Small food packers still carry 25 kg sacks up a step to feed their fillers, and they keep asking us for something better. I want a free-standing screw conveyor: tip the sack in low down, and the powder or granules come out above the filler or weigher. The goods flow freely, weigh about 0.75 kg a litre and slide on steel with friction up to 0.5. The hopper must take a whole sack, with its edge no higher than 550 mm. We need at least 3.5 cubic metres an hour, and it must restart with the tube full.

The fillers have 150 mm wide funnels at 1.4 m and stand on the floor under our outlet, so its centre must reach at least 300 mm beyond our own feet. The whole machine, mains lead apart, gets a patch 1 m wide and 2 m long. Keep it under 120 kg, since four people carry it up to mezzanines. It must stay up when someone pushes it with 250 N at 1.5 m; the floors are concrete and may be drilled. Supply is 400 V, 60 Hz, three-phase, from a 16 A five-pole socket, and the room is damp (IP55). Between products one operator opens the bottom without tools, with 100 N of hand force at most, then empties and washes it. Everything that touches food must be fit for it, and nobody's fingers may reach the turning screw (ISO 13857).

We'll build about 100 a year, to order, for less than 3,500 euros each in parts and labour. We're an ordinary machine builder: machining, welding, sheet work and sawing in house, with foundries, moulders, stampers, grinders, platers, painters and the usual drive and fastener dealers within reach.

**Design reasoning**

**What the sack and the filler ask**

A 25 kg sack at 0.75 kg a litre fills 33 litres. Friction of 0.5 means that no sliding surface, valleys included, may be flatter than 26.6 degrees. The outlet has to hang out over the filler, so tipping towards it is the stand's worst case: 250 N x 1.5 m = 375 Nm.

**Getting up to the funnel on two metres of floor**

1. **A closed tube at 60 degrees.** From foot to outlet the tube rises 1,639 mm over 946 mm of floor. At 45 degrees, even with the mouth lowered to 1.4 m, the run would be about 1,506 mm and the machine some 2.3 m long. A vertical screw needs a feeder of its own at the foot and doesn't reach over the filler.

2. **The motor on the tube's upper side, with a chain over the top.** A motor in line with the screw saves the chain and guard. But its 14 kg would sit about 400 mm further back and move the centre of mass 14 x 400 / 105 = 53 mm towards the filler. The chain also lets a stock 233 rpm gear motor turn the screw at 233 x 24/18 = 311 rpm. Four jacking bolts tension it.

**Moving goods up a steep slope**

3. **A short pitch at a brisk speed.** The tube is 140 x 3 mm, the flight 126 mm, so the radial gap is 4 mm. The pitch is 84 mm, two thirds of the diameter, because a long pitch lets more slip back on a steep slope. The swept volume is π/4 x (126² - 42²) x 84 mm x 311 rpm, or 17.4 m³/h. I count on a quarter of it, about 4.2 m³/h after the flight's own thickness.

4. **Goods must leave before the top seal.** The flight ends over the outlet. A single left-handed turn beyond it throws stragglers back.

5. **0.55 kW.** The gear motor's 22 Nm gives 22 x 18/24 = 16.5 Nm at the screw. I estimate 210 to 275 W in running; the rest is for restarting full.

**An auger that hangs**

6. **Locked at the head, free at the foot.** While it lifts, the goods push the auger down, so the head bearing holds it and the 42 x 3 mm pipe stays in tension. The foot journal slides in its bearing; a dog screw in a slot makes the ring turn with it. If auger and tube differ by 30 K, it moves about 1.1 mm, against 2.2 mm of room under the bearing's cap. About 15 kg of auger over 2.15 m sags roughly 0.7 mm, and the chain's 44 Nm (point 8) bows it about 0.9 mm more. That leaves 2.4 of the 4 mm gap for the straightness of auger and tube, which the drawings must still limit.

7. **The tube's bore sets the bearings in line.** Each end plate carries a turned boss with a 133.7 mm spigot in the 134 mm bore. It holds a dry-running PTFE seal and centres a bought flange bearing. Powder that passes the seal leaves by a slot before it reaches the balls.

8. **The drive shaft's shoulder.** The chain pulls with 22 Nm / 48.7 mm = 452 N, about 98 mm from the bearing's centre. That is 44 Nm, or 29 MPa in the 25 mm shaft. An R6 fillet keeps the notch mild under reversing stress.

**A low hopper that keeps fingers out**

9. **The front wall stands square to the tube,** so it slopes at 30 degrees. The valleys beside it are the flattest place: 267.5 mm of rise over 490 mm, a slope of 0.546. The rim is 479 mm above the floor.

10. **A screwed-in grate of 4 mm rods.** Its slots widen with distance from the flight: 6, then 8, then 20 mm. The first two are 6 mm wide, as an 8 mm slot in second place would begin only 19 mm from the flight, against 20 asked. It is about three quarters open. At the chute, a bar parts the 65 mm mouth into two slots of 29.5 x 65 mm, more than 200 mm from the flight.

**Emptying the foot**

11. **A lift-off door at the lowest point.** The window begins flush with the lower boss, so no sump remains. A plug on the door fills the window flush with the bore, and a toggle clamp squeezes a sponge gasket. A hinged door would stay in the way of what falls out.

12. **An interlock on the door.** Opening it stops the motor, and nothing bridges it: if the knob on the post did, a second person could reach the turning screw while the first held the knob. So goods come down in reverse with the door shut, in short runs while the knob is held.

**Standing up**

13. **A welded stand of 40 x 40 x 2 mm tube, 750 x 650 mm.** Its 5.5 m weigh about 13 kg; 3 mm walls would add some 6 kg. I estimate the centre of mass 260 mm inside the rear tabs' ends: 1,030 N x 0.26 m = 268 Nm, less than the push's 375 Nm. So four tabs take M10 floor bolts.

**How it is made, at 100 a year**

Castings and mouldings don't pay for their tools at this number, so the cost aim points to stock sections, flat blanks and catalogue parts.

- Stand, struts, pipe and rods: sawn 304 stock, TIG welded; the grate's crossings are resistance welded. Mitres close the stand's corners.
- Hopper and chute: laser-cut 1.5 mm 304, folded with an inside radius of one thickness.
- Tube: sawn, windows milled with rounded corners, hose holes drilled.
- Flights: split rings, laser-cut and pressed to pitch. This is the one place that needs press dies, a pair for each pitch.
- Bosses and shafts: turned 304. Seal seat and bearing register are bored together after welding.
- Hose nipples: turned 304, the foot milled to fit the tube.
- Grate strip: laser-cut, its top edge milled to the bevel.
- Door: laser-cut and rolled.
- Chain guard: laser-cut mild steel, welded, then powder coated; it touches no food.
- Bought: gear motor, chain, sprockets, bearings, seals, hose plugs, clamp, interlock, starter, fasteners.

**Order of assembly**

1. Weld the stand.
2. Weld flanges, clamp plate, hopper, chute, motor ribs and hose nipples to the tube, and the tube to the stand.
3. Weld the flights to the pipe, straighten it, ream its ends and weld in the shafts.
4. Fit the lower end plate, slide the auger in from the top, fit the upper end plate.
5. Push on seals and bearings from outside; lock the head bearing only.
6. Fit grate, interlock, door and clamp.
7. Fit the motor, guard back, sprockets and chain; tension it and close the guard.
8. Mount and wire the starter, push in the hose plugs, then test earth, direction and interlock.

**Check against the brief**

Six tests hold up the release: how long the screw runs on after the door opens, whether rinsing cleans the upper tube, and those of output, restart, hand force and emptying.

- Whole sack: met, about 43 litres to the brim.
- Hopper edge: met, 479 mm against 550.
- Sliding at 0.5: met on the walls, 0.546 in the flattest valley. Left square, the top edge of the grate's strip would be a 6 mm ledge that has to be brushed clear. It is bevelled by 8 mm over its 6 mm thickness, and the wall behind it leans 18.9 degrees, so it falls inwards at 53.1 - 18.9 = 34.2 degrees. Clinging powders will lodge.
- Output: 4.2 m³/h calculated; to be tested. The open inlet is only 2.0 flight diameters long, which may starve the screw; if so, the window must be lengthened and the hopper's back wall moved up the tube with it.
- Restart when full: to be tested.
- Outlet: met, a 65 mm mouth at 1,533 mm, centred about 380 mm beyond the rear tabs, against 1,400 and 300.
- Floor patch: met, about 0.86 x 1.75 m of the 1 x 2 m.
- Mass: met by calculation, 105 kg against 120.
- 250 N push: met when bolted down. Even without the machine's weight, the two front bolts share 375 Nm / 0.635 m = 591 N, and an M10 anchor in sound concrete holds kilonewtons. Unbolted it tips at about 180 N.
- Supply: met, a 400 V, 60 Hz three-phase motor on a 16 A five-pole plug. IP55: not shown for the whole; motor, starter and interlock are rated for it, but plug and glands are still to be checked and must be too.
- Opening without tools: met. The 100 N hand force is to be tested on the bought clamp.
- Emptying: to be tested, also for goods that pack at the foot when the screw runs back with the door shut. Washing: missed in the upper tube until a test shows that rinsing is enough. The window's lower edge is only 65 mm above the floor, so a flat tray fits but a deep pan doesn't, and some goods may land on the front rail. Both stay open: the rail needs a deflector, which isn't in the model yet, and the buyer must say whether a flat tray will do. Higher up, a brush reaches the tube's wall only with the auger drawn, which takes tools; if rinsing fails, the head end must open without them. For rinsing, water comes in through two hose nipples with push-in plugs, one just below the outlet and one above it. Their holes are round and no wider than 8 mm, as the flight is only 70 - 63 = 7 mm away, against 5 asked. The plugs' stems are 31 mm long and end flush with the bore, 67 - 63 = 4 mm clear of the flight; stems of 15 mm would leave two level pockets, 16 mm deep, that hold powder and water. The screw has to turn to spread the water, so the door stays shut meanwhile and lets the water out afterwards. Water from the upper nipple runs out of the chute, so a bucket must take the filler's place there first.
- Food contact: 304 throughout; certificates for seals, hose plugs and sponge are still to be collected.
- Fingers: right as drawn at the grate and the chute but not shown as built, to be tested at the door. From the rear edges of the first 6, 8 and 20 mm slots the flight is 10.3, 28 and 132 mm away, against 10, 20 and 120 asked. Welding can use up the first slot's 0.3 mm, so that slot must shrink to 4 mm, for which 2 mm is enough. The other slots and the 65 mm mouth stand at the standard's limits and need tolerances that only go down. The screw has no brake, so its run-on after the door opens needs timing. If a hand can get there first, the interlock must lock the door until the screw stands, which the one in the model can't do.
- Cost: not costed; parts and hours must be added up against the 3,500 euros before release. Catalogue drive parts, flat blanks and pressed rings serve it.

design.py (build123d, millimetres) builds the pieces and their assembly, and ends with product, the parts list, where each made piece names the folder of its shop programs. Its other words: bodies: what moves as one, the first standing still; joins: how the copies of a body hold; joints: a tree, each at 0 in the pose drawn; after: joints that move first; holds_by: the pair that keeps a setting, or hand, or load; stops: copies that meet at the end of a range; couples: gears, screws, belts and cables; cables: drawn only; order: each copy with the way it comes from, and how far; show: about six seconds of the product at work; comes_out: pulls right out; in_place: wound, tied or threaded where it sits; carries: the load of its use; yearly: how many are made in a year; spec: the ratings, loads, sizes and flows of such a product. Part 1 of 2:

FILE: design.py
"""Inclined tubular screw conveyor: hopper, 140 mm tube at 60 degrees, chain drive from a gear motor, welded stand."""
from itertools import accumulate
from math import atan, atan2, copysign, cos, degrees, hypot, pi, radians, sin, sqrt, tan

from build123d import *


SHEET, STRIP, PLATE, THICK = 1.5, 3, 6, 8  # stock thicknesses
SEAM = 0.3  # root gap of welded seams

# Stand
STAND_W, STAND_L, STAND_H, BAR = 750, 650, 1150, 40
BAR_WALL = 2
POST_X, POST_Y = (STAND_W - BAR) / 2, STAND_L - BAR / 2
GUSSET, LUG_BACK, LUG_TOP = 95, 20, 120
SADDLE_W, SADDLE_FOOT, SADDLE_ARM = 130, 25, 50  # behind the tube
ANCHOR_X, ANCHOR_W, ANCHOR_L, ANCHOR_H = 270, 50, 80, 36  # for M10 floor bolts, behind the rails
BOX_W, BOX_H, BOX_D, BOX_Y, BOX_Z = 90, 140, 85, 665, 1050
EARTH_Z, CLIP_R, CLIP_AT = 900, 78, [(-30, 300), (-30, 1100), (0, 1400)]  # earth stud; cable clips (angle, place along the tube)
BOX_FLOOR, BOX_SCREWS = 3, [(x, y) for x in (-33, 33) for y in (-58, 58)]

# Tube. In its own frame Z runs up the axis from the foot and Y points to the motor's side.
SLOPE, FOOT_Y, FOOT_Z = 60, -94, 85
TUBE_R, TUBE_L = 70, 2115
TUBE_WALL = 3
FLANGE, FLANGE_BOLTS, CORNER = 200, 156, 6
INLET_S, INLET_L, INLET_W, WINDOW_R = 54, 256, 120, 10
OUTLET_S, OUTLET_L, OUTLET_W = 1893, 148, 112
HOSE_S, HOSE_BORE, HOSE_OUT = (1875, 2075), 8, 98  # round holes of 8 at most, as the flight is 7 away (ISO 13857)
SILL, DRAIN_L, DRAIN_W = 17, 78, 96  # clean-out window
DRAIN_S = SILL + DRAIN_L / 2

# Hopper and chute, each about the point where its floor crosses the tube's axis
HOPPER_W, HOPPER_L, HOPPER_OUT, THROAT_OUT, COLLAR, RIM, LIP = 460, 555, 555, 20, 70, 24, 13
NAME_W, NAME_H, NAME_T = 220, 44, 1
STRUT_W, STRUT_T, STRUT_X, STRUT_Y = 40, 20, 86, -120
CHUTE_W, CHUTE_OUT, CHUTE_ROOT, MOUTH, NOZZLE = 120, 230, 162, 65, 76
MOUTH_BAR = 6  # leaves two slots under 30 x 65, over 200 from the flight (ISO 13857)
GRATE_DROP, GRATE_BAR, GRATE_RAIL, GRATE_RAIL_X, GRATE_STRIP, GRATE_SCREW, GRATE_SPAN, GRATE_BEVEL = 32, 4, 10, 100, 30, 21, 300, 8
GRATE_SLOTS = [6] * 2 + [8] * 10 + [20] * 13  # from the back; 10, 20 and 120 or more from the flight (ISO 13857)

# Auger: right-handed. At 311 rpm a quarter of its swept volume is about 4 cubic metres of free-flowing goods an hour.
FLIGHT_D, FLIGHT_BORE, FLIGHT_T, PITCH, TURNS, BACK_PITCH = 126, 42.4, 3, 84, 23, 60
PIPE_D, PIPE_WALL, SOCKET_D, PLUG_L, SHOULDER, END_GAP = 42, 3, 37, 70, 4, 3
SHAFT_D, SEAT_D, SHAFT_FIT, TIP_D, TIP_L = 25, 24, 0.02, 20, 6  # journals, sprocket seats, the tail's taper
ROOT_R = 6  # fillet at the drive shaft's shoulder, which the chain's pull bends at every turn
KEY_W, KEY_H, KEY_L, KEY_DEPTH = 8, 7, 22, 4  # DIN 6885
GUIDE_W, GUIDE_L, GUIDE_DEPTH = 5, 12, 3  # slot in the tail for the foot bearing's dog screw
DOG_D, DOG_L, DOG_THREAD = 4, 3, 7  # ISO 4028 M6 x 10

# Both ends, outward from the flange
END_T, BOSS_STEP, THROAT_D, THROAT_CONE = 8, 128, 26, 2
BOSS_FIT, BOSS_LEAD = 0.3, 1  # the seal boss is a spigot in the tube's bore
BOSS_D = 2 * (TUBE_R - TUBE_WALL) - BOSS_FIT
RING_BORE, RING_CORD, GROOVE_W, GROOVE_DEPTH = 148, 4, 5.4, 3.1  # O-ring 148 x 4, squeezed 22%
SEAL_D, SEAL_T, SEAL_SEAT, SEAL_LEAD = 40, 7, 8, 1  # seat to DIN 3760 for a seal 25 x 40 x 7
UNIT, UNIT_PCD, UNIT_T, UNIT_BOSS, UNIT_H, LOCK_Z, SPIGOT_D, SPIGOT_L = 115, 90, 7, 21, 29.8, 25.3, 70, 6  # UCFC205 piloted flange bearing
REGISTER_L, LEAK_W, LEAK_OUT, LEAK_R, UNIT_TAP = 11, 30, 61, 7, 16
UNIT_BOLTS, SEAL_Z = UNIT_PCD / sqrt(2), END_T - REGISTER_L - SEAL_SEAT

# Clean-out door. Rolled pieces: inside radius, thickness, degrees of arc, length, corner radius.
DOOR_LAP, DOOR_SEAL, DOOR_GAP = 8, 3, 2  # sponge, squeezed 33%
DOOR_LIFT, PLUG_DROP = 500, 1  # it is drawn off level, between the front rail and the open clamp
DOOR_SHELL = (TUBE_R + DOOR_GAP, STRIP, 104, DRAIN_L + 2 * DOOR_LAP, CORNER)
PLUG_SHELL = (TUBE_R - TUBE_WALL, TUBE_WALL + DOOR_GAP, 84, DRAIN_L - 3, WINDOW_R + 2)
GASKET_SHELL = (TUBE_R + DOOR_GAP - DOOR_SEAL, DOOR_SEAL, *DOOR_SHELL[2:])
GASKET_HOLE = (88, DRAIN_L + 2, WINDOW_R)
# Clamp, from its plate over the middle of the door
CLAMP_OUT, CLAMP_Y, CLAMP_PIVOT, CLAMP_SWING = 100, 105, 28, 120
CLAMP_HOLES = [(x, y) for x in (-16, 16) for y in (-4, 20)]
PAD_W, PAD_L, PAD_Y, PAD_RIB_W = 72, 54, CLAMP_Y + 8, 60
BRIDGE_W, BRIDGE_L, BRIDGE_T, BRIDGE_Z = 30, 60, 4, 15
# Door interlock, on the far side, in line with the door's way out
SWITCH_AT, SWITCH_W, SWITCH_L, SWITCH_HEAD, SWITCH_Z = (85, 9, -11), 25, 70, 12, -14
TONGUE_W, TONGUE_T, TONGUE_L = 12, 2, 30
SWITCH_HOLES, TONGUE_HOLES = [(-7, 28), (7, 28)], [(-14, -7), (-14, 7)]

# Drive: 233 rpm and 22 Nm at the gear motor, ISO 606 08A (No. 40) chain, tensioned by four jacking bolts
LINK, ROLLER, TOOTH_T, LINKS, AUGER_TEETH, MOTOR_TEETH, CENTRES = 12.7, 7.92, 7.2, 64, 18, 24, 272.8
HUB_D, HUB_L, SPROCKET_Z = 56, 25, 17
MOUNT, MOUNT_S, MOUNT_OUT = 200, 2090, 108
JACK_X, JACK_S, RIB_W, RIB_S = 170, 164, 110, (2005, 2070)
MOTOR_L, SHAFT_HEIGHT, MOTOR_DROP, FOOT_T, NOSE_BOLTS, TERMINAL_X, TERMINAL_Z = 352, 125, 28, 12, 60.1, -95, -255  # nose: IEC face FT85
NOSE_SPIGOT, NOSE_SPIGOT_L, NOSE_PLAY = 70, 2.5, 0.5  # the spigot of face FT85 (IEC 60072), and its play in the guard's back
FEET = [(x, z) for x in (-57, 57) for z in (-112, -62)]
GUARD_S, GUARD_R, GUARD_H = 2210, 90, 50
GUARD_T, GUARD_PLAY, TAKE_UP, TAB_Y, TAB_W, COVER_D = 4, 1.5, 8, 150, 24, 60
STRAP_W, STRAP_ANGLE, STRAP_DROP, STRAP_LAP = 20, 47, 112, 15
MOTOR_FLANGE_Z, MOTOR_STUD_R, MOTOR_STUD_L, BRACKET_R = -132, 66, 13, 56
COVER_L = GUARD_S - TUBE_L - END_T - UNIT_BOSS - 3
HUB_SCREW, KEY_Z, SHAFT_END = HUB_L - 9, SPROCKET_Z + HUB_L / 2, SPROCKET_Z + HUB_L + 2

HEX = {6: (10, 4, 5.2, 1.8), 8: (13, 5.3, 6.8, 2.4), 10: (16, 6.4, 8.4, 3)}  # across flats, bolt head, nut, locking insert
CLEAR = {5: 5.5, 6: 6.6, 8: 9, 10: 11}
UP, DOWN = (Align.CENTER, Align.CENTER, Align.MIN), (Align.CENTER, Align.CENTER, Align.MAX)

TILT = Rot(0, 0, 180) * Rot(90 - SLOPE, 0, 0)
TUBE = Pos(0, FOOT_Y, FOOT_Z) * TILT
ALONG, OUT = Plane(TILT).z_dir, Plane(TILT).y_dir


def yz(out, along):
    """Level and upright parts of a step out from the tube's axis and along it."""
    return tuple(OUT * out + ALONG * along)[1:]


def square(pitch):
    return [(x, y) for x in (-pitch / 2, pitch / 2) for y in (-pitch / 2, pitch / 2)]


HOPPER, CHUTE = (Pos(TUBE.position + ALONG * s) for s in (INLET_S, OUTLET_S))
FRONT_Y, COLLAR_Z = yz(HOPPER_OUT, 0)
THROAT_Y, THROAT_Z = yz(THROAT_OUT, 0)
KNEE_Y, KNEE_Z = yz(-CHUTE_OUT, 0)
CHEEK_OUT = -sqrt(TUBE_R**2 - (CHUTE_W / 2) ** 2)
TAPER = (CHUTE_W - MOUTH) / 2
STRUT_FOOT = Vector(STRUT_X, STRUT_Y, FOOT_Z + (THICK - (STRUT_Y - FOOT_Y) * ALONG.Y) / ALONG.Z)
STRUT_KNEE = Vector(HOPPER_W / 2 + SHEET + STRUT_T / 2, STRUT_Y, HOPPER.position.Z + COLLAR_Z - 4)
STRUT_RUN = STRUT_KNEE - STRUT_FOOT
LEAN = degrees(atan2(STRUT_RUN.X, STRUT_RUN.Z))
SKEW = degrees(atan(ALONG.Y / ALONG.Z / cos(radians(LEAN))))
JOURNAL, SEAT, PLUG_D = SHAFT_D - SHAFT_FIT, SEAT_D - SHAFT_FIT, SOCKET_D - SHAFT_FIT
SHOULDER_S = SILL + END_GAP
PIPE_S = SHOULDER_S + SHOULDER
PIPE_L = TUBE_L - 2 * PIPE_S
TAIL_L, DRIVE_L = SHOULDER_S + END_T + UNIT_H + TIP_L, SHOULDER_S + GUARD_S + SHAFT_END - TUBE_L
KEYWAY_Z, SEAT_Z = DRIVE_L - SHAFT_END + KEY_Z, DRIVE_L - SHAFT_END + SPROCKET_Z
GUIDE_Z = SHOULDER_S + END_T + LOCK_Z
# Stub shafts (radius, z). The seals slide on over the tapers, and clear of the keyway and the slot in the thinner seats.
TAIL_END = [(JOURNAL / 2, GUIDE_Z - GUIDE_L / 2 - 2), (SEAT / 2, GUIDE_Z - GUIDE_L / 2), (SEAT / 2, TAIL_L - TIP_L), (TIP_D / 2, TAIL_L)]
DRIVE_END = [(JOURNAL / 2, SEAT_Z - 2), (SEAT / 2, SEAT_Z), (SEAT / 2, DRIVE_L - 2), (SEAT / 2 - 1, DRIVE_L)]

# Box tube: width, depth, length of the centre line, and (mitre, bevel) at each end
BARS = {
    "long rail": (BAR, BAR, STAND_W - BAR, (-45, 0), (45, 0)),
    "side rail": (BAR, BAR, STAND_L - BAR, (-45, 0), (45, 0)),
    "post": (BAR, BAR, STAND_H - 1.5 * BAR, (0, 0), (45, 0)),
    "right strut": (STRUT_T, STRUT_W, STRUT_RUN.length, (LEAN, -SKEW), (LEAN / 2, 0)),
    "left strut": (STRUT_T, STRUT_W, STRUT_RUN.length, (LEAN, SKEW), (LEAN / 2, 0)),
    "strut head": (STRUT_T, STRUT_W, COLLAR + 4 - 2 * SHEET, (-LEAN / 2, 0), (0, 0)),
}


def sawn(w, h, length, start, end):
    with BuildPart() as bar:
        with BuildSketch(Plane.XY.offset(-BAR)):
            RectangleRounded(w, h, 2 * BAR_WALL)
            offset(amount=-BAR_WALL, mode=Mode.SUBTRACT)
        extrude(amount=length + 2 * BAR)
        for z, (mitre, bevel), keep in ((0, start, Keep.TOP), (length, end, Keep.BOTTOM)):
            split(bisect_by=Plane((0, 0, z), z_dir=(-tan(radians(mitre)), -tan(radians(bevel)), 1)), keep=keep)
    return bar.part


def leg(a, b):
    """The plane of a sheet's face from the point (y, z) a to b."""
    return Plane((0, *a), x_dir=(1, 0, 0), z_dir=(0, a[1] - b[1], b[0] - a[0]))


def folded(t, rows):
    """Sheet folded about lines along X, with an inside radius of t (1.5 t from 3 mm). A row (x0, x1, y, z) is an end or a fold of its face; the metal lies to the left."""
    legs = [leg(a[2:], b[2:]) for a, b in zip(rows, rows[1:])]
    turns = [0, *(atan2(b.y_dir.dot(a.z_dir), b.y_dir.dot(a.y_dir)) for a, b in zip(legs, legs[1:])), 0]
    inside = t if t < STRIP else 1.5 * t
    radii = [inside + t if turn > 0 else -inside for turn in turns]
    backs = [r * tan(turn / 2) for r, turn in zip(radii, turns)]
    with BuildPart() as sheet:
        for k, (plane, a, b) in enumerate(zip(legs, rows, rows[1:])):
            end = hypot(b[2] - a[2], b[3] - a[3]) - backs[k + 1]
            with BuildSketch(plane):
                Polygon((a[0], backs[k]), (a[1], backs[k]), (b[1], end), (b[0], end), align=None)
            extrude(amount=t)
            if turn := turns[k + 1]:
                with BuildSketch(Plane(plane.from_local_coords((b[0], end, 0)), x_dir=(1, 0, 0), z_dir=-plane.y_dir)):
                    Rectangle(b[1] - b[0], t, align=Align.MIN)
                revolve(axis=Axis(plane.from_local_coords((0, end, radii[k + 1])), (copysign(1, turn), 0, 0)), revolution_arc=degrees(abs(turn)))
    return sheet.part


def notched(sheet, face):
    """The sheet, cut square to fit round the tube where that passes through the plane face."""
    with BuildPart() as part:
        add(sheet)
        with BuildSketch(face.shift_origin(Axis((0, 0, 0), ALONG))):
            Ellipse(TUBE_R + SEAM / 2, (TUBE_R + SEAM / 2) / abs(face.z_dir.dot(ALONG)))
        extrude(amount=2 * STRIP, both=True, mode=Mode.SUBTRACT)
    return part.part


def plate(w, h, t, *holes):
    """holes: (diameter, places)."""
    with BuildPart() as part:
        with BuildSketch():
            RectangleRounded(w, h, CORNER)
            for d, places in holes:
                with Locations(*places):
                    Circle(d / 2, mode=Mode.SUBTRACT)
        extrude(amount=t)
    return part.part


def cradle(w, out, t):
    """A rib that sits across the tube and reaches out from its axis."""
    with BuildPart() as part:
        with BuildSketch():
            Rectangle(w, out, align=(Align.CENTER, Align.MIN))
            Circle(TUBE_R + SEAM / 2, mode=Mode.SUBTRACT)
        extrude(amount=t)
    return part.part


def sleeve(d, bore, length):
    with BuildPart() as part:
        Cylinder(d / 2, length, align=UP)
        Hole(bore / 2)
    return part.part


def rod(d, length):
    with BuildPart() as part:
        Cylinder(d / 2, length, align=UP)
    return part.part


def rolled(r, t, arc, length, corner):
    """Sheet rolled about Z, with its middle on -Y."""
    with BuildPart() as part:
        with BuildSketch(Plane.XZ.rotated((0, 0, -90 - arc / 2))), Locations((r + t / 2, 0)):
            Rectangle(t, length)
        revolve(axis=Axis.Z, revolution_arc=arc)
        fillet(part.edges().sort_by(SortBy.LENGTH)[:4], corner)
    return part.part


def turned(*profile):
    """A round piece from its half section (r, z)."""
    with BuildPart() as part:
        with BuildSketch(Plane.XZ):
            Polygon(*profile, align=None)
        revolve(axis=Axis.Z)
    return part.part


# ---- Stand

def make_long_rail():
    return sawn(*BARS["long rail"])


def make_side_rail():
    return sawn(*BARS["side rail"])


def make_post():
    return sawn(*BARS["post"])


def make_starter_plate():
    return plate(BOX_W, BOX_H, PLATE, (5, BOX_SCREWS))  # tapped M5


def make_gusset():
    with BuildPart() as gusset:
        with BuildSketch():
            Polygon((0, PLATE), (PLATE, 0), (GUSSET, 0), (GUSSET, 3), (3, GUSSET), (0, GUSSET), align=None)
        extrude(amount=PLATE)
    return gusset.part


def make_anchor_tab():
    with BuildPart() as tab:
        add(folded(PLATE, [(-ANCHOR_W / 2, ANCHOR_W / 2, *p) for p in ((0, ANCHOR_H), (0, 0), (ANCHOR_L, 0))]))
        fillet(tab.edges().filter_by(Axis.Z).group_by(Axis.Y)[-1], CORNER)
        with Locations((0, ANCHOR_L - ANCHOR_W / 2, PLATE)):
            Hole(6)
    return tab.part


def make_foot_lug():
    """Stands on the front rail and laps the edge of the foot flange."""
    tip_y, tip_z = FOOT_Y + yz(-CORNER, 1)[0], FOOT_Z + yz(-CORNER, 1)[1] - BAR
    with BuildPart() as lug:
        with BuildSketch() as outline:
            heel = tip_y + tip_z * tan(radians(SLOPE))
            shoulder = tip_y + (LUG_TOP - tip_z) / tan(radians(SLOPE))
            Polygon((heel, 0), (LUG_BACK, 0), (LUG_BACK, LUG_TOP / 2), (shoulder, LUG_TOP), (tip_y, tip_z), align=None)
            fillet(outline.vertices().sort_by(Axis.Y)[-2:], 20)
        extrude(amount=PLATE)
    return lug.part


def make_saddle():
    """Lies on the crossbar and cradles the tube; its origin is the tube's foot."""
    y, z = STAND_L - SADDLE_FOOT - FOOT_Y, STAND_H - FOOT_Z
    tip = (y + yz(SADDLE_ARM, 0)[0], z + yz(SADDLE_ARM, 0)[1])
    return notched(folded(STRIP, [(-SADDLE_W / 2, SADDLE_W / 2, *p) for p in (tip, (y, z), (y + SADDLE_FOOT - 4, z))]), leg(tip, (y, z)))


def make_right_strut():
    return sawn(*BARS["right strut"])


def make_left_strut():
    return sawn(*BARS["left strut"])


def make_strut_head():
    # The strut turns upright for the height of the collar
    return sawn(*BARS["strut head"])


# ---- Tube, hopper and chute

def inlet_window():
    """Each window is drawn with X along the tube."""
    with BuildSketch() as window:
        with Locations((INLET_S + 1, 0)):
            with BuildLine():
                FilletPolyline(*[(INLET_S + INLET_L * a, INLET_W / 2 * b) for a, b in ((0, -1), (0.3, -1), (0.75, -0.67), (1, -0.25), (1, 0.25), (0.75, 0.67), (0.3, 1), (0, 1))], radius=WINDOW_R, close=True)
        make_face()
    return window.sketch


def lower_windows():
    with BuildSketch() as windows:
        for middle, length, width in ((DRAIN_S, DRAIN_L, DRAIN_W), (OUTLET_S + OUTLET_L / 2, OUTLET_L, OUTLET_W)):
            with Locations((middle, 0)):
                RectangleRounded(length, width, WINDOW_R)
    return windows.sketch


HOSES = [Pos(0, 0, s) * Rot(0, -90, 0) for s in HOSE_S]  # Z outward, on the side away from the cables


def make_tube():
    with BuildPart() as tube:
        add(sleeve(2 * TUBE_R, 2 * (TUBE_R - TUBE_WALL), TUBE_L))
        for side, windows in ((1, inlet_window()), (-1, lower_windows())):
            with BuildSketch(Plane((0, 0, 0), x_dir=(0, 0, 1), z_dir=(0, side, 0))):
                add(windows)
            extrude(amount=TUBE_R + 1, dir=(0, side, 0), mode=Mode.SUBTRACT)
        with Locations(*HOSES):
            Cylinder(HOSE_BORE / 2, TUBE_R + 1, align=UP, mode=Mode.SUBTRACT)
    return tube.part


def make_hose_nipple():
    """Welded over its hole in the tube; takes a 13 mm hose for rinsing."""
    bore, foot = HOSE_BORE / 2, TUBE_R - 2
    with BuildPart() as nipple:
        add(turned((bore, foot), (9, foot), (9, HOSE_OUT - 22), (6, HOSE_OUT - 22), (6, HOSE_OUT - 12), (7, HOSE_OUT - 12),
                   (6, HOSE_OUT - 6), (7, HOSE_OUT - 6), (6, HOSE_OUT), (bore, HOSE_OUT)))
        Cylinder(TUBE_R + SEAM / 2, 40, rotation=(0, 90, 0), mode=Mode.SUBTRACT)
    return nipple.part


def make_hose_plug():
    """Pushed into the nipple by hand. Its tip fills the hole flush with the tube's bore, so that no pocket holds goods or water."""
    hole, stem, tip, root = HOSE_BORE / 2, HOSE_BORE / 2 + 0.05, TUBE_R - TUBE_WALL, TUBE_R + SEAM  # it presses only in the nipple
    return turned((0, tip), (hole, tip), (hole, root), (stem, root), (stem, HOSE_OUT), (8, HOSE_OUT), (8, HOSE_OUT + 6), (0, HOSE_OUT + 6))


def make_flange():
    """Welded from its outer face, over a plug that keeps the tube's bore to size, and dressed flat, so that no bead lies under the door."""
    return plate(FLANGE, FLANGE, THICK, (2 * TUBE_R + SEAM, [(0, 0)]), (CLEAR[10], square(FLANGE_BOLTS)))


def hopper_wall(throat, collar):
    """Slope, collar, rim and lip. throat and collar: (x0, x1, y) of the inside face."""
    x0, x1, y = collar[0] + SEAM, collar[1] - SEAM, collar[2]
    rim = (x0 - RIM + 2 * SHEET, x1 + RIM - 2 * SHEET, y + copysign(RIM, y))
    top = COLLAR_Z + COLLAR
    rows = [(*throat, THROAT_Z), (x0, x1, y, COLLAR_Z), (x0, x1, y, top), (*rim, top), (*rim, top - LIP)]
    return folded(SHEET, rows if y < 0 else rows[::-1])


def make_hopper_front():
    wall = hopper_wall((-TUBE_R, TUBE_R, THROAT_Y), (-HOPPER_W / 2, HOPPER_W / 2, FRONT_Y))
    return notched(wall, leg((THROAT_Y, THROAT_Z), (FRONT_Y, COLLAR_Z)))


BACK_FACE = leg((FRONT_Y + HOPPER_L, COLLAR_Z), (THROAT_Y, THROAT_Z))
GRATE_SCREWS = [BACK_FACE.location * Pos(x, GRATE_SCREW, SHEET) for x in (-GRATE_SPAN / 2, GRATE_SPAN / 2)]


def make_hopper_back():
    wall = hopper_wall((-TUBE_R, TUBE_R, THROAT_Y), (-HOPPER_W / 2, HOPPER_W / 2, FRONT_Y + HOPPER_L))
    with BuildPart() as back:
        add(notched(wall, BACK_FACE.offset(SHEET)))
        with Locations(*GRATE_SCREWS):
            Hole(CLEAR[6] / 2, PLATE)
    return back.part


# The grate, three quarters open, lies level and low in the hopper: its bars rest on the side walls, its rails on the front wall
GRATE_Z = COLLAR_Z - GRATE_DROP

RAIL_Z = GRATE_Z + (GRATE_BAR + GRATE_RAIL) / 2 - 0.04  # the crossings sink in as they are welded
STRIP_FACE = BACK_FACE.offset(-PLATE)
BAR_BACK, RAIL_BACK = (STRIP_FACE.intersect(Axis((0, 0, z), (0, 1, 0))).Y for z in (GRATE_Z, RAIL_Z))
GRATE_YS = [BAR_BACK + GRATE_BAR / 2 - y for y in accumulate(slot + GRATE_BAR for slot in GRATE_SLOTS)]
GRATE_W = 2 * TUBE_R + (HOPPER_W - 2 * TUBE_R) * (GRATE_Z - GRATE_BAR / 2 - THROAT_Z) / (COLLAR_Z - THROAT_Z)
RAIL_L = RAIL_BACK - (RAIL_Z - GRATE_RAIL / 2) * FRONT_Y / COLLAR_Z
RAIL_MITRE = degrees(atan(-BACK_FACE.z_dir.Z / BACK_FACE.z_dir.Y))


def make_grate_strip():
    """Its top edge is bevelled to fall inwards, so that no goods lie on it."""
    with BuildPart() as strip:
        add(plate(GRATE_SPAN + GRATE_STRIP, GRATE_STRIP, PLATE, (5, [(-GRATE_SPAN / 2, 0), (GRATE_SPAN / 2, 0)])))  # tapped M5
        split(bisect_by=Plane((0, 1 - GRATE_STRIP / 2, PLATE), z_dir=(0, PLATE, GRATE_BEVEL)), keep=Keep.TOP)
    return strip.part


def make_grate_rail():
    with BuildPart() as rail:
        Cylinder(GRATE_RAIL / 2, RAIL_L + GRATE_RAIL, align=UP)
        split(bisect_by=Plane((0, 0, RAIL_L), z_dir=(-tan(radians(RAIL_MITRE)), 0, 1)), keep=Keep.BOTTOM)
    return rail.part


def make_grate_bar():
    return rod(GRATE_BAR, GRATE_W)


def make_hopper_right():
    return hopper_wall((THROAT_Y - 1, THROAT_Y + 1, -TUBE_R - SEAM), (FRONT_Y, FRONT_Y + HOPPER_L, -HOPPER_W / 2))


def make_hopper_left():
    return mirror(make_hopper_right(), Plane.XZ)


def make_nameplate():
    with BuildPart() as label:
        with BuildSketch():
            RectangleRounded(NAME_W, NAME_H, 2)
        extrude(amount=NAME_T)
    return label.part


def chute_wall(root, knee, mouth):
    return [(-w / 2 + SEAM, w / 2 - SEAM, *p) for w, p in ((CHUTE_W, root), (CHUTE_W, (knee, KNEE_Z)), (MOUTH, (mouth, KNEE_Z - NOZZLE)))]


def make_chute_floor():
    root = yz(CHEEK_OUT, 0)
    return notched(folded(SHEET, chute_wall(root, KNEE_Y, KNEE_Y + TAPER)[::-1]), leg(root, (KNEE_Y, KNEE_Z)))


def make_chute_roof():
    root, knee = yz(CHEEK_OUT, CHUTE_ROOT), KNEE_Y + CHUTE_W
    return notched(folded(SHEET, chute_wall(root, knee, knee - TAPER)), leg(root, (knee, KNEE_Z)).offset(SHEET))

def make_chute_right():
    top_y, top_z = yz(CHEEK_OUT, CHUTE_ROOT)
    with BuildPart() as cheek:
        add(folded(SHEET, [(KNEE_Y + TAPER, KNEE_Y + TAPER + MOUTH, -MOUTH / 2, KNEE_Z - NOZZLE),
                           (KNEE_Y, KNEE_Y + CHUTE_W, -CHUTE_W / 2, KNEE_Z),
                           (-top_z * tan(radians(SLOPE)), top_y, -CHUTE_W / 2, top_z)]))
        split(bisect_by=Plane((top_y, 0, top_z), z_dir=(OUT.Y, 0, OUT.Z)), keep=Keep.BOTTOM)
    return cheek.part


def make_chute_left():
    return mirror(make_chute_right(), Plane.XZ)


def make_mouth_bar():
    return rod(MOUTH_BAR, MOUTH)


# ---- Auger and its bearings

def flight_face(pitch, *radii):
    """Points (r, z) of the upper face: sheet of even thickness measures more along the axis where the helix is steeper."""
    return [(r, FLIGHT_T / 2 * hypot(1, pitch / (2 * pi * r))) for r in radii]


def helical(pitch, section):
    """One turn less a root gap; a negative pitch is left-handed."""
    with BuildPart() as turn:
        with BuildLine():
            Helix(abs(pitch), abs(pitch) * (1 - SEAM / (pi * FLIGHT_D)), FLIGHT_D / 2, lefthand=pitch < 0)
        with BuildSketch(Plane.XZ):
            Polygon(*section, align=None)
        sweep(is_frenet=True)
    return turn.part


def flight(pitch):
    """A split ring, pressed to pitch."""
    upper = flight_face(pitch, FLIGHT_BORE / 2, FLIGHT_D / 2)
    return helical(pitch, [(r, -z) for r, z in upper] + upper[::-1])


def make_flight():
    return flight(PITCH)


def make_back_flight():
    """Throws material back from the top seal to the outlet."""
    return flight(-BACK_PITCH)


def make_pipe():
    """The flights are welded on and the pipe is straightened; then both sockets are reamed, and the stubs pushed home and welded."""
    with BuildPart() as pipe:
        add(sleeve(PIPE_D, PIPE_D - 2 * PIPE_WALL, PIPE_L))
        with Locations(Rot(180, 0, 0), (0, 0, PIPE_L)):
            Hole(SOCKET_D / 2, PLUG_L + 5)
    return pipe.part


def stub(end):
    """A plug for the pipe, a shoulder, and the journal."""
    plug, back = PLUG_D / 2, -SHOULDER - PLUG_L
    return turned((0, back), (plug - 1, back), (plug, back + 3), (plug, -SHOULDER), (PIPE_D / 2, -SHOULDER), (PIPE_D / 2, 0),
                  (JOURNAL / 2, 0), *end, (0, end[-1][1]))


def make_tail_shaft():
    """The auger hangs from the head bearing. Its greased tail slides in the foot bearing as it warms, and turns that bearing's ring by the slot."""
    with BuildPart() as shaft:
        add(stub(TAIL_END))
        with BuildSketch(Plane.YZ.offset(SEAT_D / 2 - GUIDE_DEPTH)), Locations((0, GUIDE_Z)):
            SlotOverall(GUIDE_L, GUIDE_W, rotation=90)
        extrude(amount=GUIDE_DEPTH, mode=Mode.SUBTRACT)
    return shaft.part


def key_bar():
    """The key as it lies in a shaft along Z."""
    with BuildPart() as key:
        with BuildSketch(Plane.YZ.offset(SEAT_D / 2 - KEY_DEPTH)):
            SlotOverall(KEY_L, KEY_W, rotation=90)
        extrude(amount=KEY_H)
    return key.part


def keyed(shaft, z):
    with BuildPart() as part:
        add(shaft)
        with Locations((0, 0, z)):
            add(key_bar(), mode=Mode.SUBTRACT)
    return part.part


def make_drive_shaft():
    with BuildPart() as shaft:
        add(stub(DRIVE_END))
        fillet(shaft.faces().filter_by(Plane.XY).sort_by_distance((0, 0, 0))[0].inner_wires().edges(), ROOT_R)
    return keyed(shaft.part, KEYWAY_Z)


def make_end_plate():
    with BuildPart() as end:
        add(plate(FLANGE, FLANGE, END_T, (BOSS_STEP + SEAM, [(0, 0)]), (CLEAR[10], square(FLANGE_BOLTS))))
        with BuildSketch():
            Circle(RING_BORE / 2 + GROOVE_W)
            Circle(RING_BORE / 2, mode=Mode.SUBTRACT)
        extrude(amount=GROOVE_DEPTH, mode=Mode.SUBTRACT)
    return end.part


def make_seal_boss():
    """Welded into the end plate. Its spigot centres the plate in the tube and fills that up to the clean-out's sill; its cone guides the auger in.
    The seal's seat and the bearing's register open outward and are bored in line after welding; what passes the seal leaves by the leak slot."""
    throat, seat, floor = THROAT_D / 2, SEAL_D / 2, END_T - REGISTER_L
    with BuildPart() as boss:
        add(turned((BOSS_STEP / 2, END_T), (BOSS_STEP / 2, 0), (BOSS_D / 2, 0), (BOSS_D / 2, BOSS_LEAD - SILL), (BOSS_D / 2 - BOSS_LEAD, -SILL),
                   (throat + THROAT_CONE, -SILL), (throat, THROAT_CONE - SILL), (throat, SEAL_Z),
                   (seat, SEAL_Z), (seat, floor - SEAL_LEAD), (seat + SEAL_LEAD * tan(radians(30)), floor), (SPIGOT_D / 2, floor), (SPIGOT_D / 2, END_T)))
        with BuildSketch(Plane.XY.offset(END_T)):
            RectangleRounded(LEAK_W, LEAK_OUT, LEAK_R, align=(Align.CENTER, Align.MAX))
        extrude(amount=-REGISTER_L, mode=Mode.SUBTRACT)
        with Locations((0, 0, END_T)), Locations(*square(UNIT_BOLTS)):
            Hole(5, UNIT_TAP)
    return boss.part


def make_o_ring():
    with BuildPart() as ring:
        Torus((RING_BORE + RING_CORD) / 2, RING_CORD / 2)
    return ring.part


def make_lip_seal():
    """Both lips face the goods, behind the boss's narrow throat; food-grade grease fills the room between them."""
    lip, root, case = SHAFT_D / 2 - 0.3, SHAFT_D / 2 + 2, (SEAL_D + 0.25) / 2  # the rubber case is 0.25 over its seat
    return turned((case, 0), (case, SEAL_T), (root, SEAL_T), (lip, 5), (lip, 4), (root, 6), (root, 3), (lip, 1), (lip, 0), (root, 2), (root + 1, 2), (root + 1, 0))


def make_bearing_housing():
    spigot = (SPIGOT_D - 0.03) / 2
    with BuildPart() as housing:
        add(turned((26, -SPIGOT_L), (spigot, -SPIGOT_L), (spigot, 0), (UNIT / 2, 0), (UNIT / 2, UNIT_T), (33, UNIT_T), (31, 12), (31, 14), (30.3, 14), (30.3, 17), (31, 17),
                   (31, UNIT_BOSS), (17.5, UNIT_BOSS), (17.5, 14.05), (21.05, 14.05), (21.05, 5.95), (17.5, 5.95), (17.5, 2), (26, 2)))
        with Locations(*square(UNIT_BOLTS)):
            Hole(6)
    return housing.part


def make_bearing_cap():
    """Snaps into the housing's groove, over the turning collar."""
    return turned((31, 14), (33, 14), (33, 26), (24, 40), (0, 40), (0, 38), (23, 38), (31, 25), (31, 17), (30.4, 17), (30.4, 16))


LOCKS = [Rot(0, 0, a) * Pos(0, 0, LOCK_Z) * Rot(0, 90, 0) for a in (0, 120)]


def make_bearing_ring():
    with BuildPart() as ring:
        add(turned((SHAFT_D / 2, -4.3), (17, -4.3), (17, 6), (21, 6), (21, 14), (17, 14), (17, UNIT_H), (SHAFT_D / 2, UNIT_H)))
        with Locations(*LOCKS):
            Cylinder(3, 20, align=UP, mode=Mode.SUBTRACT)
    return ring.part


# ---- Clean-out

def make_door():
    """Lifts off, so that the residue falls clear."""
    return rolled(*DOOR_SHELL)


def make_door_plug():
    """Locates the door, and fills the window flush with the bore."""
    return rolled(*PLUG_SHELL)


def make_door_gasket():
    with BuildPart() as gasket:
        add(rolled(*GASKET_SHELL))
        add(rolled(GASKET_SHELL[0] - 1, DOOR_SEAL + 2, *GASKET_HOLE), mode=Mode.SUBTRACT)
    return gasket.part


def make_door_handle():
    """The clamp presses on its middle."""
    y, foot = BRIDGE_L / 2, TUBE_R - CLAMP_OUT
    with BuildPart() as handle:
        add(folded(BRIDGE_T, [(-BRIDGE_W / 2, BRIDGE_W / 2, *p) for p in ((y, foot), (y, BRIDGE_Z), (-y, BRIDGE_Z), (-y, foot))]))
        with Locations((0, 0, -CLAMP_OUT)):
            Cylinder(TUBE_R + DOOR_GAP + STRIP, BRIDGE_L + 2, rotation=(90, 0, 0), mode=Mode.SUBTRACT)
    return handle.part


def make_door_arm():
    """Welded to both legs of the handle; carries the interlock's tongue."""
    root = BRIDGE_W / 2 - SWITCH_AT[0]
    with BuildPart() as arm:
        with BuildSketch() as outline:
            Polygon((root, -45), (-TONGUE_T, -15), (-TONGUE_T, 15), (root, 23), align=None)
            fillet(outline.vertices().group_by(Axis.X)[-1], STRIP)
            with Locations(*TONGUE_HOLES):
                Circle(2.5, mode=Mode.SUBTRACT)
        extrude(amount=-BRIDGE_T)
    return arm.part


def make_clamp_plate():
    return plate(PAD_W, PAD_L, PLATE, (6, [(x, y + CLAMP_Y - PAD_Y) for x, y in CLAMP_HOLES]))  # tapped M6


def make_clamp_rib():
    return cradle(PAD_RIB_W, CLAMP_OUT - PLATE, STRIP)


def make_switch_plate():
    """Welded to the far foot lug; its hole leads the tongue into the switch behind it."""
    with BuildPart() as pad:
        with BuildSketch():
            with Locations((0, SWITCH_HEAD)):
                RectangleRounded(FLANGE - 2 * SWITCH_AT[0], 56, STRIP)
            Circle(TONGUE_W / 2 + 2, mode=Mode.SUBTRACT)
            with Locations(*SWITCH_HOLES):
                Circle(2.5, mode=Mode.SUBTRACT)
        extrude(amount=PLATE)
    return pad.part


def make_door_switch():
    """Drawing the tongue forces both contacts open."""
    with BuildPart() as switch:
        with Locations((0, -SWITCH_HEAD)):
            Box(SWITCH_W, SWITCH_L, SWITCH_W, align=(Align.CENTER, Align.MIN, Align.MAX))
        fillet(switch.edges().filter_by(Axis.Z), 2)
        with Locations((0, SWITCH_L - SWITCH_HEAD, -SWITCH_W / 2)):
            Cylinder(8, 18, rotation=(-90, 0, 0), align=UP)
        Box(TONGUE_T + 2, TONGUE_W + 2, TONGUE_L + SWITCH_Z + 2, align=DOWN, mode=Mode.SUBTRACT)
        with Locations(*SWITCH_HOLES):
            Hole(CLEAR[5] / 2)
    return switch.part


def make_switch_tongue():
    with BuildPart() as tongue:
        with Locations((TONGUE_T / 2, 0)):
            Box(22, 26, TONGUE_T, align=(Align.MAX, Align.CENTER, Align.MIN))
        Box(TONGUE_T, TONGUE_W, TONGUE_L, align=DOWN)
        with Locations(*TONGUE_HOLES):
            Hole(CLEAR[5] / 2)
    return tongue.part


def make_clamp_base():
    with BuildPart() as base:
        with BuildSketch():
            with Locations((0, 8)):
                RectangleRounded(46, 42, 4)
            with Locations(*CLAMP_HOLES):
                Circle(CLEAR[6] / 2, mode=Mode.SUBTRACT)
        extrude(amount=3)
        with BuildSketch(Plane.YZ.offset(5.2), Plane.YZ.offset(-8.2)):
            Polygon((-12, 3), (28, 3), (8, CLAMP_PIVOT + 8), (-8, CLAMP_PIVOT + 8), align=None)
        extrude(amount=3)
        with Locations((0, 0, CLAMP_PIVOT)):
            Cylinder(3, 20, rotation=(0, 90, 0))
    return base.part


HANDLE = [(-36, 58), (-4, 84), (-3, 132)]


def make_clamp_arm():
    with BuildPart() as arm:
        with BuildSketch(Plane.YZ):
            SlotCenterPoint((-CLAMP_Y / 2 - 3, CLAMP_PIVOT), (0, CLAMP_PIVOT), 14)
            Polygon((-28, CLAMP_PIVOT), (-16, CLAMP_PIVOT), (HANDLE[0][0] + 6, HANDLE[0][1]), (HANDLE[0][0] - 6, HANDLE[0][1]), align=None)
            with Locations((0, CLAMP_PIVOT)):
                Circle(3.05, mode=Mode.SUBTRACT)
        extrude(amount=5, both=True)
        with Locations((0, -CLAMP_Y, BRIDGE_Z)):
            Cylinder(8, 5, align=UP)
            Cylinder(4, 45, align=UP)
        with Locations((0, -CLAMP_Y, CLAMP_PIVOT + 7)):
            add(hexagon(13, 6))
    return arm.part


def make_clamp_grip():
    with BuildPart() as grip:
        with BuildSketch(Plane.YZ) as side:
            (y0, z0), (y1, z1), (y2, z2) = HANDLE
            Polygon((y0 - 8, z0), (y0 + 8, z0), (y1 + 5, z1 - 3), (y2 + 5, z2), (y2 - 5, z2), (y1 - 5, z1 + 2), align=None)
            fillet(side.vertices().sort_by(Axis.Y)[2:], 4)
        extrude(amount=8, both=True)
    return grip.part


# ---- Drive

JACKS = [(x, y) for x in (-JACK_X / 2, JACK_X / 2) for y in (-JACK_S / 2, JACK_S / 2)]


def make_rib():
    return cradle(RIB_W, MOUNT_OUT, THICK)


def make_motor_base():
    return plate(MOUNT, MOUNT, THICK, (CLEAR[10], JACKS))


def make_motor_plate():
    return plate(MOUNT, MOUNT, THICK, (CLEAR[10], JACKS), (CLEAR[8], [(x, MOUNT_S - GUARD_S - z) for x, z in FEET]))


STRAPS = [Rot(0, 0, 90 + a) * Pos(GUARD_R, 0, -STRAP_DROP) * Rot(0, 90, 0) for a in (-STRAP_ANGLE, STRAP_ANGLE)]
MOTOR_STUDS = [(x, y - MOTOR_DROP) for x, y in square(MOTOR_STUD_R * sqrt(2))]
BRACKET_STUDS = [Pos(*p, MOTOR_FLANGE_Z) * Rot(180, 0, 0) for p in MOTOR_STUDS[1::2]]
MOTOR_GLAND = Pos(TERMINAL_X, -MOTOR_DROP - 42, TERMINAL_Z - 15) * Rot(90, 0, 0)


def motor_body():
    """Flange, end shield, stator and fan cowl with its grille."""
    with BuildPart() as body:
        add(turned((0, -MOTOR_L), (73, -MOTOR_L), (73, -295), (66, -295), (66, -172), (68, -172), (68, -164), (52, -148), (52, MOTOR_FLANGE_Z), (76, MOTOR_FLANGE_Z), (76, -118), (0, -118)))
        fillet(body.edges().group_by(Axis.Z)[0], 14)
        with Locations((0, 0, -MOTOR_L)), PolarLocations(38, 12):
            Box(34, 8, 8, mode=Mode.SUBTRACT)
        with BuildSketch(Plane.XY.offset(-255)):  # rating plate
            Circle(67.5)
            Rectangle(50, 140, rotation=30, align=(Align.CENTER, Align.MIN), mode=Mode.INTERSECT)
        extrude(amount=65)
    return body.part


def make_gear_motor():
    """The origin is on the output shaft, in the bolting face of the nose."""
    with BuildPart() as motor:
        with BuildSketch(Plane.XY.offset(-46)):
            with Locations((0, -12)):
                RectangleRounded(144, 156, 45)
        extrude(amount=-72)
        fillet(motor.edges().group_by(Axis.Z)[-1], 12)
        Cylinder(NOSE_SPIGOT / 2, NOSE_SPIGOT_L, align=UP)
        Cylinder(52.5, 10, align=DOWN)
        Cylinder(42, 46, align=DOWN)
        with Locations(*square(NOSE_BOLTS)):
            Cylinder(7, 22, align=DOWN)
        with Locations(Pos(0, 66, -90) * Rot(-90, 0, 0), Pos(-72, 0, -80) * Rot(0, -90, 0)):  # oil filler and level plugs
            add(hexagon(19, 8))
        with Locations((0, -SHAFT_HEIGHT, -80)):
            Box(140, FOOT_T, 100, align=(Align.CENTER, Align.MIN, Align.CENTER))
            Box(84, 50, 76, align=(Align.CENTER, Align.MIN, Align.CENTER))
        with Locations((0, -MOTOR_DROP)):
            add(motor_body())
        with BuildSketch(Plane.YZ.offset(-50)):
            with Locations((-MOTOR_DROP, TERMINAL_Z)):
                RectangleRounded(84, 80, 8)
        extrude(amount=-62)
        with BuildSketch(Plane.YZ.offset(-112)):
            with Locations((-MOTOR_DROP, TERMINAL_Z)):
                RectangleRounded(90, 86, 10)
        extrude(amount=-10)
        with Locations((-122, -MOTOR_DROP, TERMINAL_Z)), Locations(Rot(0, 90, 0)), Locations(*square(66)):
            Cylinder(4, 4)
        with Locations((0, 0, MOTOR_FLANGE_Z)), Locations(*MOTOR_STUDS):
            Cylinder(4, MOTOR_STUD_L, align=DOWN)
        with BuildSketch(Plane.XY.offset(MOTOR_FLANGE_Z)), Locations(*MOTOR_STUDS[::2]):  # the other two nuts hold the guard's bracket as well
            RegularPolygon(HEX[8][0] / 2, 6, major_radius=False)
        extrude(amount=-HEX[8][2])
        with Locations(MOTOR_GLAND):
            Cylinder(8, 12, align=DOWN, mode=Mode.SUBTRACT)
        with Locations(*(Pos(x, -SHAFT_HEIGHT, z) * Rot(-90, 0, 0) for x, z in FEET)):
            Cylinder(CLEAR[8] / 2, FOOT_T, align=UP, mode=Mode.SUBTRACT)
        with Locations(*square(NOSE_BOLTS)):
            Hole(3, 16)
        add(turned((0, -40.05), (16.05, -40.05), (16.05, -19.95), (SEAT_D / 2 + 0.05, -19.95), (SEAT_D / 2 + 0.05, NOSE_SPIGOT_L), (0, NOSE_SPIGOT_L)), mode=Mode.SUBTRACT)
    return motor.part


def make_motor_shaft():
    r = SEAT / 2
    return keyed(turned((0, -40), (16, -40), (16, -20), (r, -20), (r, SHAFT_END), (0, SHAFT_END)), KEY_Z)


HUB_TAP = Pos(0, HUB_D / 2, HUB_SCREW) * Rot(-90, 0, 0)


def pitch_radius(teeth):
    return LINK / 2 / sin(pi / teeth)

def sprocket(teeth):
    with BuildPart() as wheel:
        with BuildSketch():
            Circle(LINK / 2 * (0.6 + 1 / tan(pi / teeth)))
            with PolarLocations(pitch_radius(teeth), teeth, 90):
                Circle(ROLLER / 2 + 0.15, mode=Mode.SUBTRACT)
                Polygon((-1.8, -3.6), (5, -7), (5, 7), (-1.8, 3.6), align=None, mode=Mode.SUBTRACT)
        extrude(amount=TOOTH_T)
        Cylinder(HUB_D / 2, HUB_L, align=UP)
        Hole(SEAT_D / 2)
        Box(SEAT_D / 2 + KEY_H - KEY_DEPTH + 0.3, KEY_W, HUB_L, align=(Align.MIN, Align.CENTER, Align.MIN), mode=Mode.SUBTRACT)
        with Locations(HUB_TAP):
            Cylinder(3, HUB_D / 2, align=DOWN, mode=Mode.SUBTRACT)
    return wheel.part


def make_chain():
    # Straight-sided link plates
    r1, r2 = pitch_radius(AUGER_TEETH), pitch_radius(MOTOR_TEETH)
    low = [Vector(0, -r1).rotate(Axis.Z, 360 * k / AUGER_TEETH) for k in range(AUGER_TEETH // 4 + 1)]
    high = [Vector(0, CENTRES) + Vector(0, r2).rotate(Axis.Z, -360 * k / MOTOR_TEETH) for k in range(MOTOR_TEETH // 4, -1, -1)]
    span = LINKS // 2 + 2 - len(low) - len(high)
    half = low + [low[-1] + (high[0] - low[-1]) * (k / span) for k in range(1, span)] + high
    pins = half + [Vector(-p.X, p.Y) for p in half[-2:0:-1]]
    with BuildPart() as chain:
        for first, z in ((0, 4), (0, -5.5), (1, 5.5), (1, -7)):
            with BuildSketch(Plane.XY.offset(z)):
                for k in range(first, LINKS, 2):
                    SlotCenterPoint((pins[k - 1] + pins[k]) / 2, pins[k], 11 - first)
            extrude(amount=1.5)
        with Locations(*pins):
            Cylinder(ROLLER / 2, 8)
    return chain.part


GUARD_SCREWS = [Pos(s * GUARD_R, TAB_Y, GUARD_T + TAB_W / 2) * Rot(0, s * 90, 0) for s in (-1, 1)]


def oval(r, height):
    """The guard's outline, round both shafts."""
    with BuildPart() as part:
        with BuildSketch():
            SlotCenterPoint((0, CENTRES / 2), (0, 0), 2 * r)
        extrude(amount=height)
    return part.part


def make_guard_back():
    """Centred on the gear motor's spigot and screwed to its face; the slot lets it follow when the chain is tensioned."""
    with BuildPart() as back:
        add(oval(GUARD_R - SHEET - GUARD_PLAY, GUARD_T))
        with BuildSketch():
            SlotCenterToCenter(2 * TAKE_UP, SHAFT_D + 4, rotation=90)
            with Locations((0, CENTRES)):
                Circle((NOSE_SPIGOT + NOSE_PLAY) / 2)
                with Locations(*square(NOSE_BOLTS)):
                    Circle(CLEAR[6] / 2)
        extrude(amount=GUARD_T, mode=Mode.SUBTRACT)
    return back.part


def make_guard_lug():
    return plate(TAB_W, TAB_W, PLATE, (5, [(0, 0)]))  # tapped M5


def make_shaft_cover():
    return sleeve(COVER_D, COVER_D - 2 * SHEET, COVER_L)  # round the shaft between bearing and guard


def make_guard_band():
    with BuildPart() as band:
        add(oval(GUARD_R, GUARD_H))
        add(oval(GUARD_R - SHEET, GUARD_H), mode=Mode.SUBTRACT)
        with Locations((GUARD_R, CENTRES / 3)):
            Box(10, 0.1, GUARD_H, align=UP, mode=Mode.SUBTRACT)  # butt seam
        with Locations(*GUARD_SCREWS):
            Hole(CLEAR[6] / 2, 10)
    return band.part


def make_guard_face():
    return oval(GUARD_R - SHEET / 2, SHEET)


def make_guard_strap():
    with BuildPart() as strap:
        with BuildSketch():
            with Locations((STRAP_W / 2, 0)):
                RectangleRounded(STRAP_W / 2 + STRAP_DROP + STRAP_LAP, STRAP_W, 4, align=(Align.MAX, Align.CENTER))
            Circle(CLEAR[6] / 2, mode=Mode.SUBTRACT)
        extrude(amount=GUARD_T)
    return strap.part

def make_guard_bracket():
    """Lies under two of the four nuts that hold the motor on its gearbox; the straps are screwed to its tabs, so that it stays on when the guard comes off."""
    under, root = MOTOR_FLANGE_Z - GUARD_T, GUARD_R - 4 * GUARD_T
    tab = folded(GUARD_T, [(-STRAP_W / 2, STRAP_W / 2, *p) for p in ((root, under), (GUARD_R, under), (GUARD_R, STRAP_W / 2 - STRAP_DROP))])
    inner, outer = (Vector(x, root).rotate(Axis.Z, -STRAP_ANGLE) for x in (-STRAP_W / 2, STRAP_W / 2))
    half = [(outer.X, MOTOR_STUDS[1][1] - 14), (outer.X, outer.Y), (inner.X, inner.Y)]
    with BuildPart() as bracket:
        with BuildSketch(Plane.XY.offset(under)):
            Polygon(*half, *((-x, y) for x, y in half[::-1]), align=None)
            with Locations((0, -MOTOR_DROP)):
                Circle(BRACKET_R, mode=Mode.SUBTRACT)
            with Locations(*MOTOR_STUDS[1::2]):
                Circle(CLEAR[8] / 2, mode=Mode.SUBTRACT)
        extrude(amount=GUARD_T)
        with Locations(Rot(0, 0, STRAP_ANGLE), Rot(0, 0, -STRAP_ANGLE)):
            add(tab)
        with Locations(*STRAPS):
            Hole(2.5, GUARD_T + 1)
    return bracket.part


BOX_GLANDS = [Pos(-14, BOX_H / 2, 22) * Rot(-90, 0, 0), Pos(-14, -BOX_H / 2, 22) * Rot(90, 0, 0), *(Pos(-BOX_W / 2, y, 22) * Rot(0, -90, 0) for y in (38, -25))]


def make_starter():
    """Its back lies on Z = 0; on the lid stand the forward-reverse knob, the start button and the mushroom stop."""
    with BuildPart() as box:
        for z, height, step in ((0, BOX_D - 20, 0), (BOX_D - 20, 1, 2), (BOX_D - 19, 19, 0)):
            with BuildSketch(Plane.XY.offset(z)):
                RectangleRounded(BOX_W - step, BOX_H - step, 6)
            extrude(amount=height)
        fillet(box.edges().group_by(Axis.Z)[-1], 3)
        with Locations((0, 0, BOX_D)), GridLocations(0, 42, 1, 3):
            Cylinder(12, 4, align=UP)
        with Locations((0, 42, BOX_D)):
            Box(8, 30, 16, align=UP)
        with Locations((0, -42, BOX_D)):
            add(turned((0, 0), (9, 0), (9, 12), (20, 12), (20, 17), (12, 21), (0, 22)))
        with Locations((0, 0, BOX_D)), Locations(*BOX_SCREWS):
            CounterBoreHole(CLEAR[5] / 2, 6, BOX_D - BOX_FLOOR)
        with Locations(*BOX_GLANDS):
            Cylinder(8, 12, align=DOWN, mode=Mode.SUBTRACT)
    return box.part


def make_plug():
    # IEC 60309, 16 A, five poles
    with BuildPart() as plug:
        add(turned((0, 0), (14, 0), (16, 25), (33, 55), (33, 103), (28, 103), (28, 140), (25, 140), (25, 103), (0, 103)))
        with Locations((0, 0, 103)), PolarLocations(13.25, 5):
            Cylinder(2.5, 36, align=UP)
        with Locations((13.25, 0, 103)):  # earth pin
            Cylinder(3.5, 36, align=UP)
        with Locations((28, 0, 103)):  # key
            Cylinder(3, 24, align=UP)
    return plug.part


def make_earth_lug():
    # Ring terminal for M6
    with BuildPart() as lug:
        with BuildSketch():
            SlotCenterPoint((0, -5), (0, 0), 12)
            Circle(3.2, mode=Mode.SUBTRACT)
        extrude(amount=1)
        with Locations((0, -15, 3)):
            Cylinder(3, 12, rotation=(90, 0, 0))
    return lug.part


def make_cable_clip():
    # Sticks on the far side of the tube
    with BuildPart() as clip:
        with BuildSketch():
            with Locations((TUBE_R, 0)):
                Rectangle(5, 16)
            with Locations((CLIP_R, 0)):
                Circle(6.5)
                Circle(4.5, mode=Mode.SUBTRACT)
            Circle(TUBE_R, mode=Mode.SUBTRACT)
        extrude(amount=8, both=True)
    return clip.part


# ---- Standard parts

def hexagon(flats, height):
    with BuildPart() as part:
        with BuildSketch():
            RegularPolygon(flats / 2, 6, major_radius=False)
        extrude(amount=height)
        add(turned((0, 0), (flats / 2, 0), (0.6 * flats, flats / 16), (0.6 * flats, height - flats / 16), (flats / 2, height), (0, height)), mode=Mode.INTERSECT)
    return part.part


def bolt(d, length):
    with BuildPart() as part:
        add(hexagon(*HEX[d][:2]))
        Cylinder(d / 2, length, align=DOWN)
    return part.part


def nut(d, lock=False):
    flats, _, height, insert = HEX[d]
    with BuildPart() as part:
        add(hexagon(flats, height))
        if lock:
            Cylinder(0.45 * flats, height + insert, align=UP)
        Hole(d / 2)
    return part.part


def stud(d, length):
    return turned((0, 0), (d / 2 + 0.75, 0), (d / 2 + 0.75, 1), (d / 2, 1), (d / 2, length), (0, length))


def socketed(body, top, flats, depth):
    with BuildPart() as part:
        add(body)
        with BuildSketch(Plane.XY.offset(top)):
            RegularPolygon(flats / 2, 6, major_radius=False)
        extrude(amount=-depth, mode=Mode.SUBTRACT)
    return part.part


def cap_screw(length):
    return socketed(turned((0, -length), (3, -length), (3, 0), (5, 0), (5, 5.4), (4.5, 6), (0, 6)), 6, 5, 3.3)


def button_screw(length):
    return socketed(turned((0, -length), (2.5, -length), (2.5, 0), (4.75, 0), (4.75, 0.4), (3.8, 1.8), (1.9, 2.75), (0, 2.75)), 2.75, 3, 1.6)


def set_screw(length):
    return socketed(turned((0, -length), (2.4, -length), (3, 0.6 - length), (3, 0), (0, 0)), 0, 3, 2.3)


def dog_screw():
    """Stands in for the foot bearing's two set screws. It is run home and backed off half a turn, with thread lock, so that it doesn't clamp."""
    tip = -DOG_THREAD - DOG_L
    return socketed(turned((0, tip), (DOG_D / 2, tip), (DOG_D / 2, -DOG_THREAD), (3, -DOG_THREAD), (3, 0), (0, 0)), 0, 3, 2.3)


def gland():
    with BuildPart() as part:
        add(turned((0, -8), (8, -8), (8, 0), (7.6, 0), (7.6, 5.5), (10.6, 5.5), (10.6, 19), (7.6, 25), (0, 25)))
        add(hexagon(19, 3.5))
        Hole(4.5)
    return part.part


# ---- Places

ENDS = [TUBE * Rot(0, 180, 0), TUBE * Pos(0, 0, TUBE_L)]  # foot and head, Z outward
DRAIN = TUBE * Pos(0, 0, DRAIN_S)
DOOR = DRAIN * Pos(0, -CLAMP_OUT, 0) * Rot(90, 0, 0)
CLAMP = DOOR * Pos(0, CLAMP_Y, 0)
GUARD = TUBE * Pos(0, 0, GUARD_S)
MOTOR = GUARD * Pos(0, CENTRES, 0)
BASE = TUBE * Pos(0, MOUNT_OUT, MOUNT_S) * Rot(-90, 0, 0)
PLATE_Z = CENTRES - SHAFT_HEIGHT - THICK - MOUNT_OUT
STARTER = Plane((-STAND_W / 2 - PLATE, BOX_Y, BOX_Z), x_dir=(0, -1, 0), z_dir=(-1, 0, 0)).location
GLANDS = [MOTOR * MOTOR_GLAND, *(STARTER * place for place in BOX_GLANDS)]  # motor; starter's interlock, supply, motor and earth leads
TONGUE = DOOR * Pos(SWITCH_AT) * Rot(SLOPE - 90, 0, 0)
SWITCH, DOOR_WAY = TONGUE * Pos(0, 0, SWITCH_Z), Plane(TONGUE).z_dir
MAINS = Pos(-470, 560, 33) * Rot(0, -90, 0)
EARTH = Pos(-POST_X - 6, STAND_L, EARTH_Z) * Rot(-90, 0, 0)
LUG = EARTH * Pos(0, 0, 1 + HEX[6][2])
CLIPS = [TUBE * Pos(0, 0, s) * Rot(0, 0, angle) for angle, s in CLIP_AT]
FLIP, SIDE = Rot(180, 0, 0), Rot(0, 0, 90)


def lay(start, outward, along):
    return Plane(start, x_dir=outward, z_dir=along).location
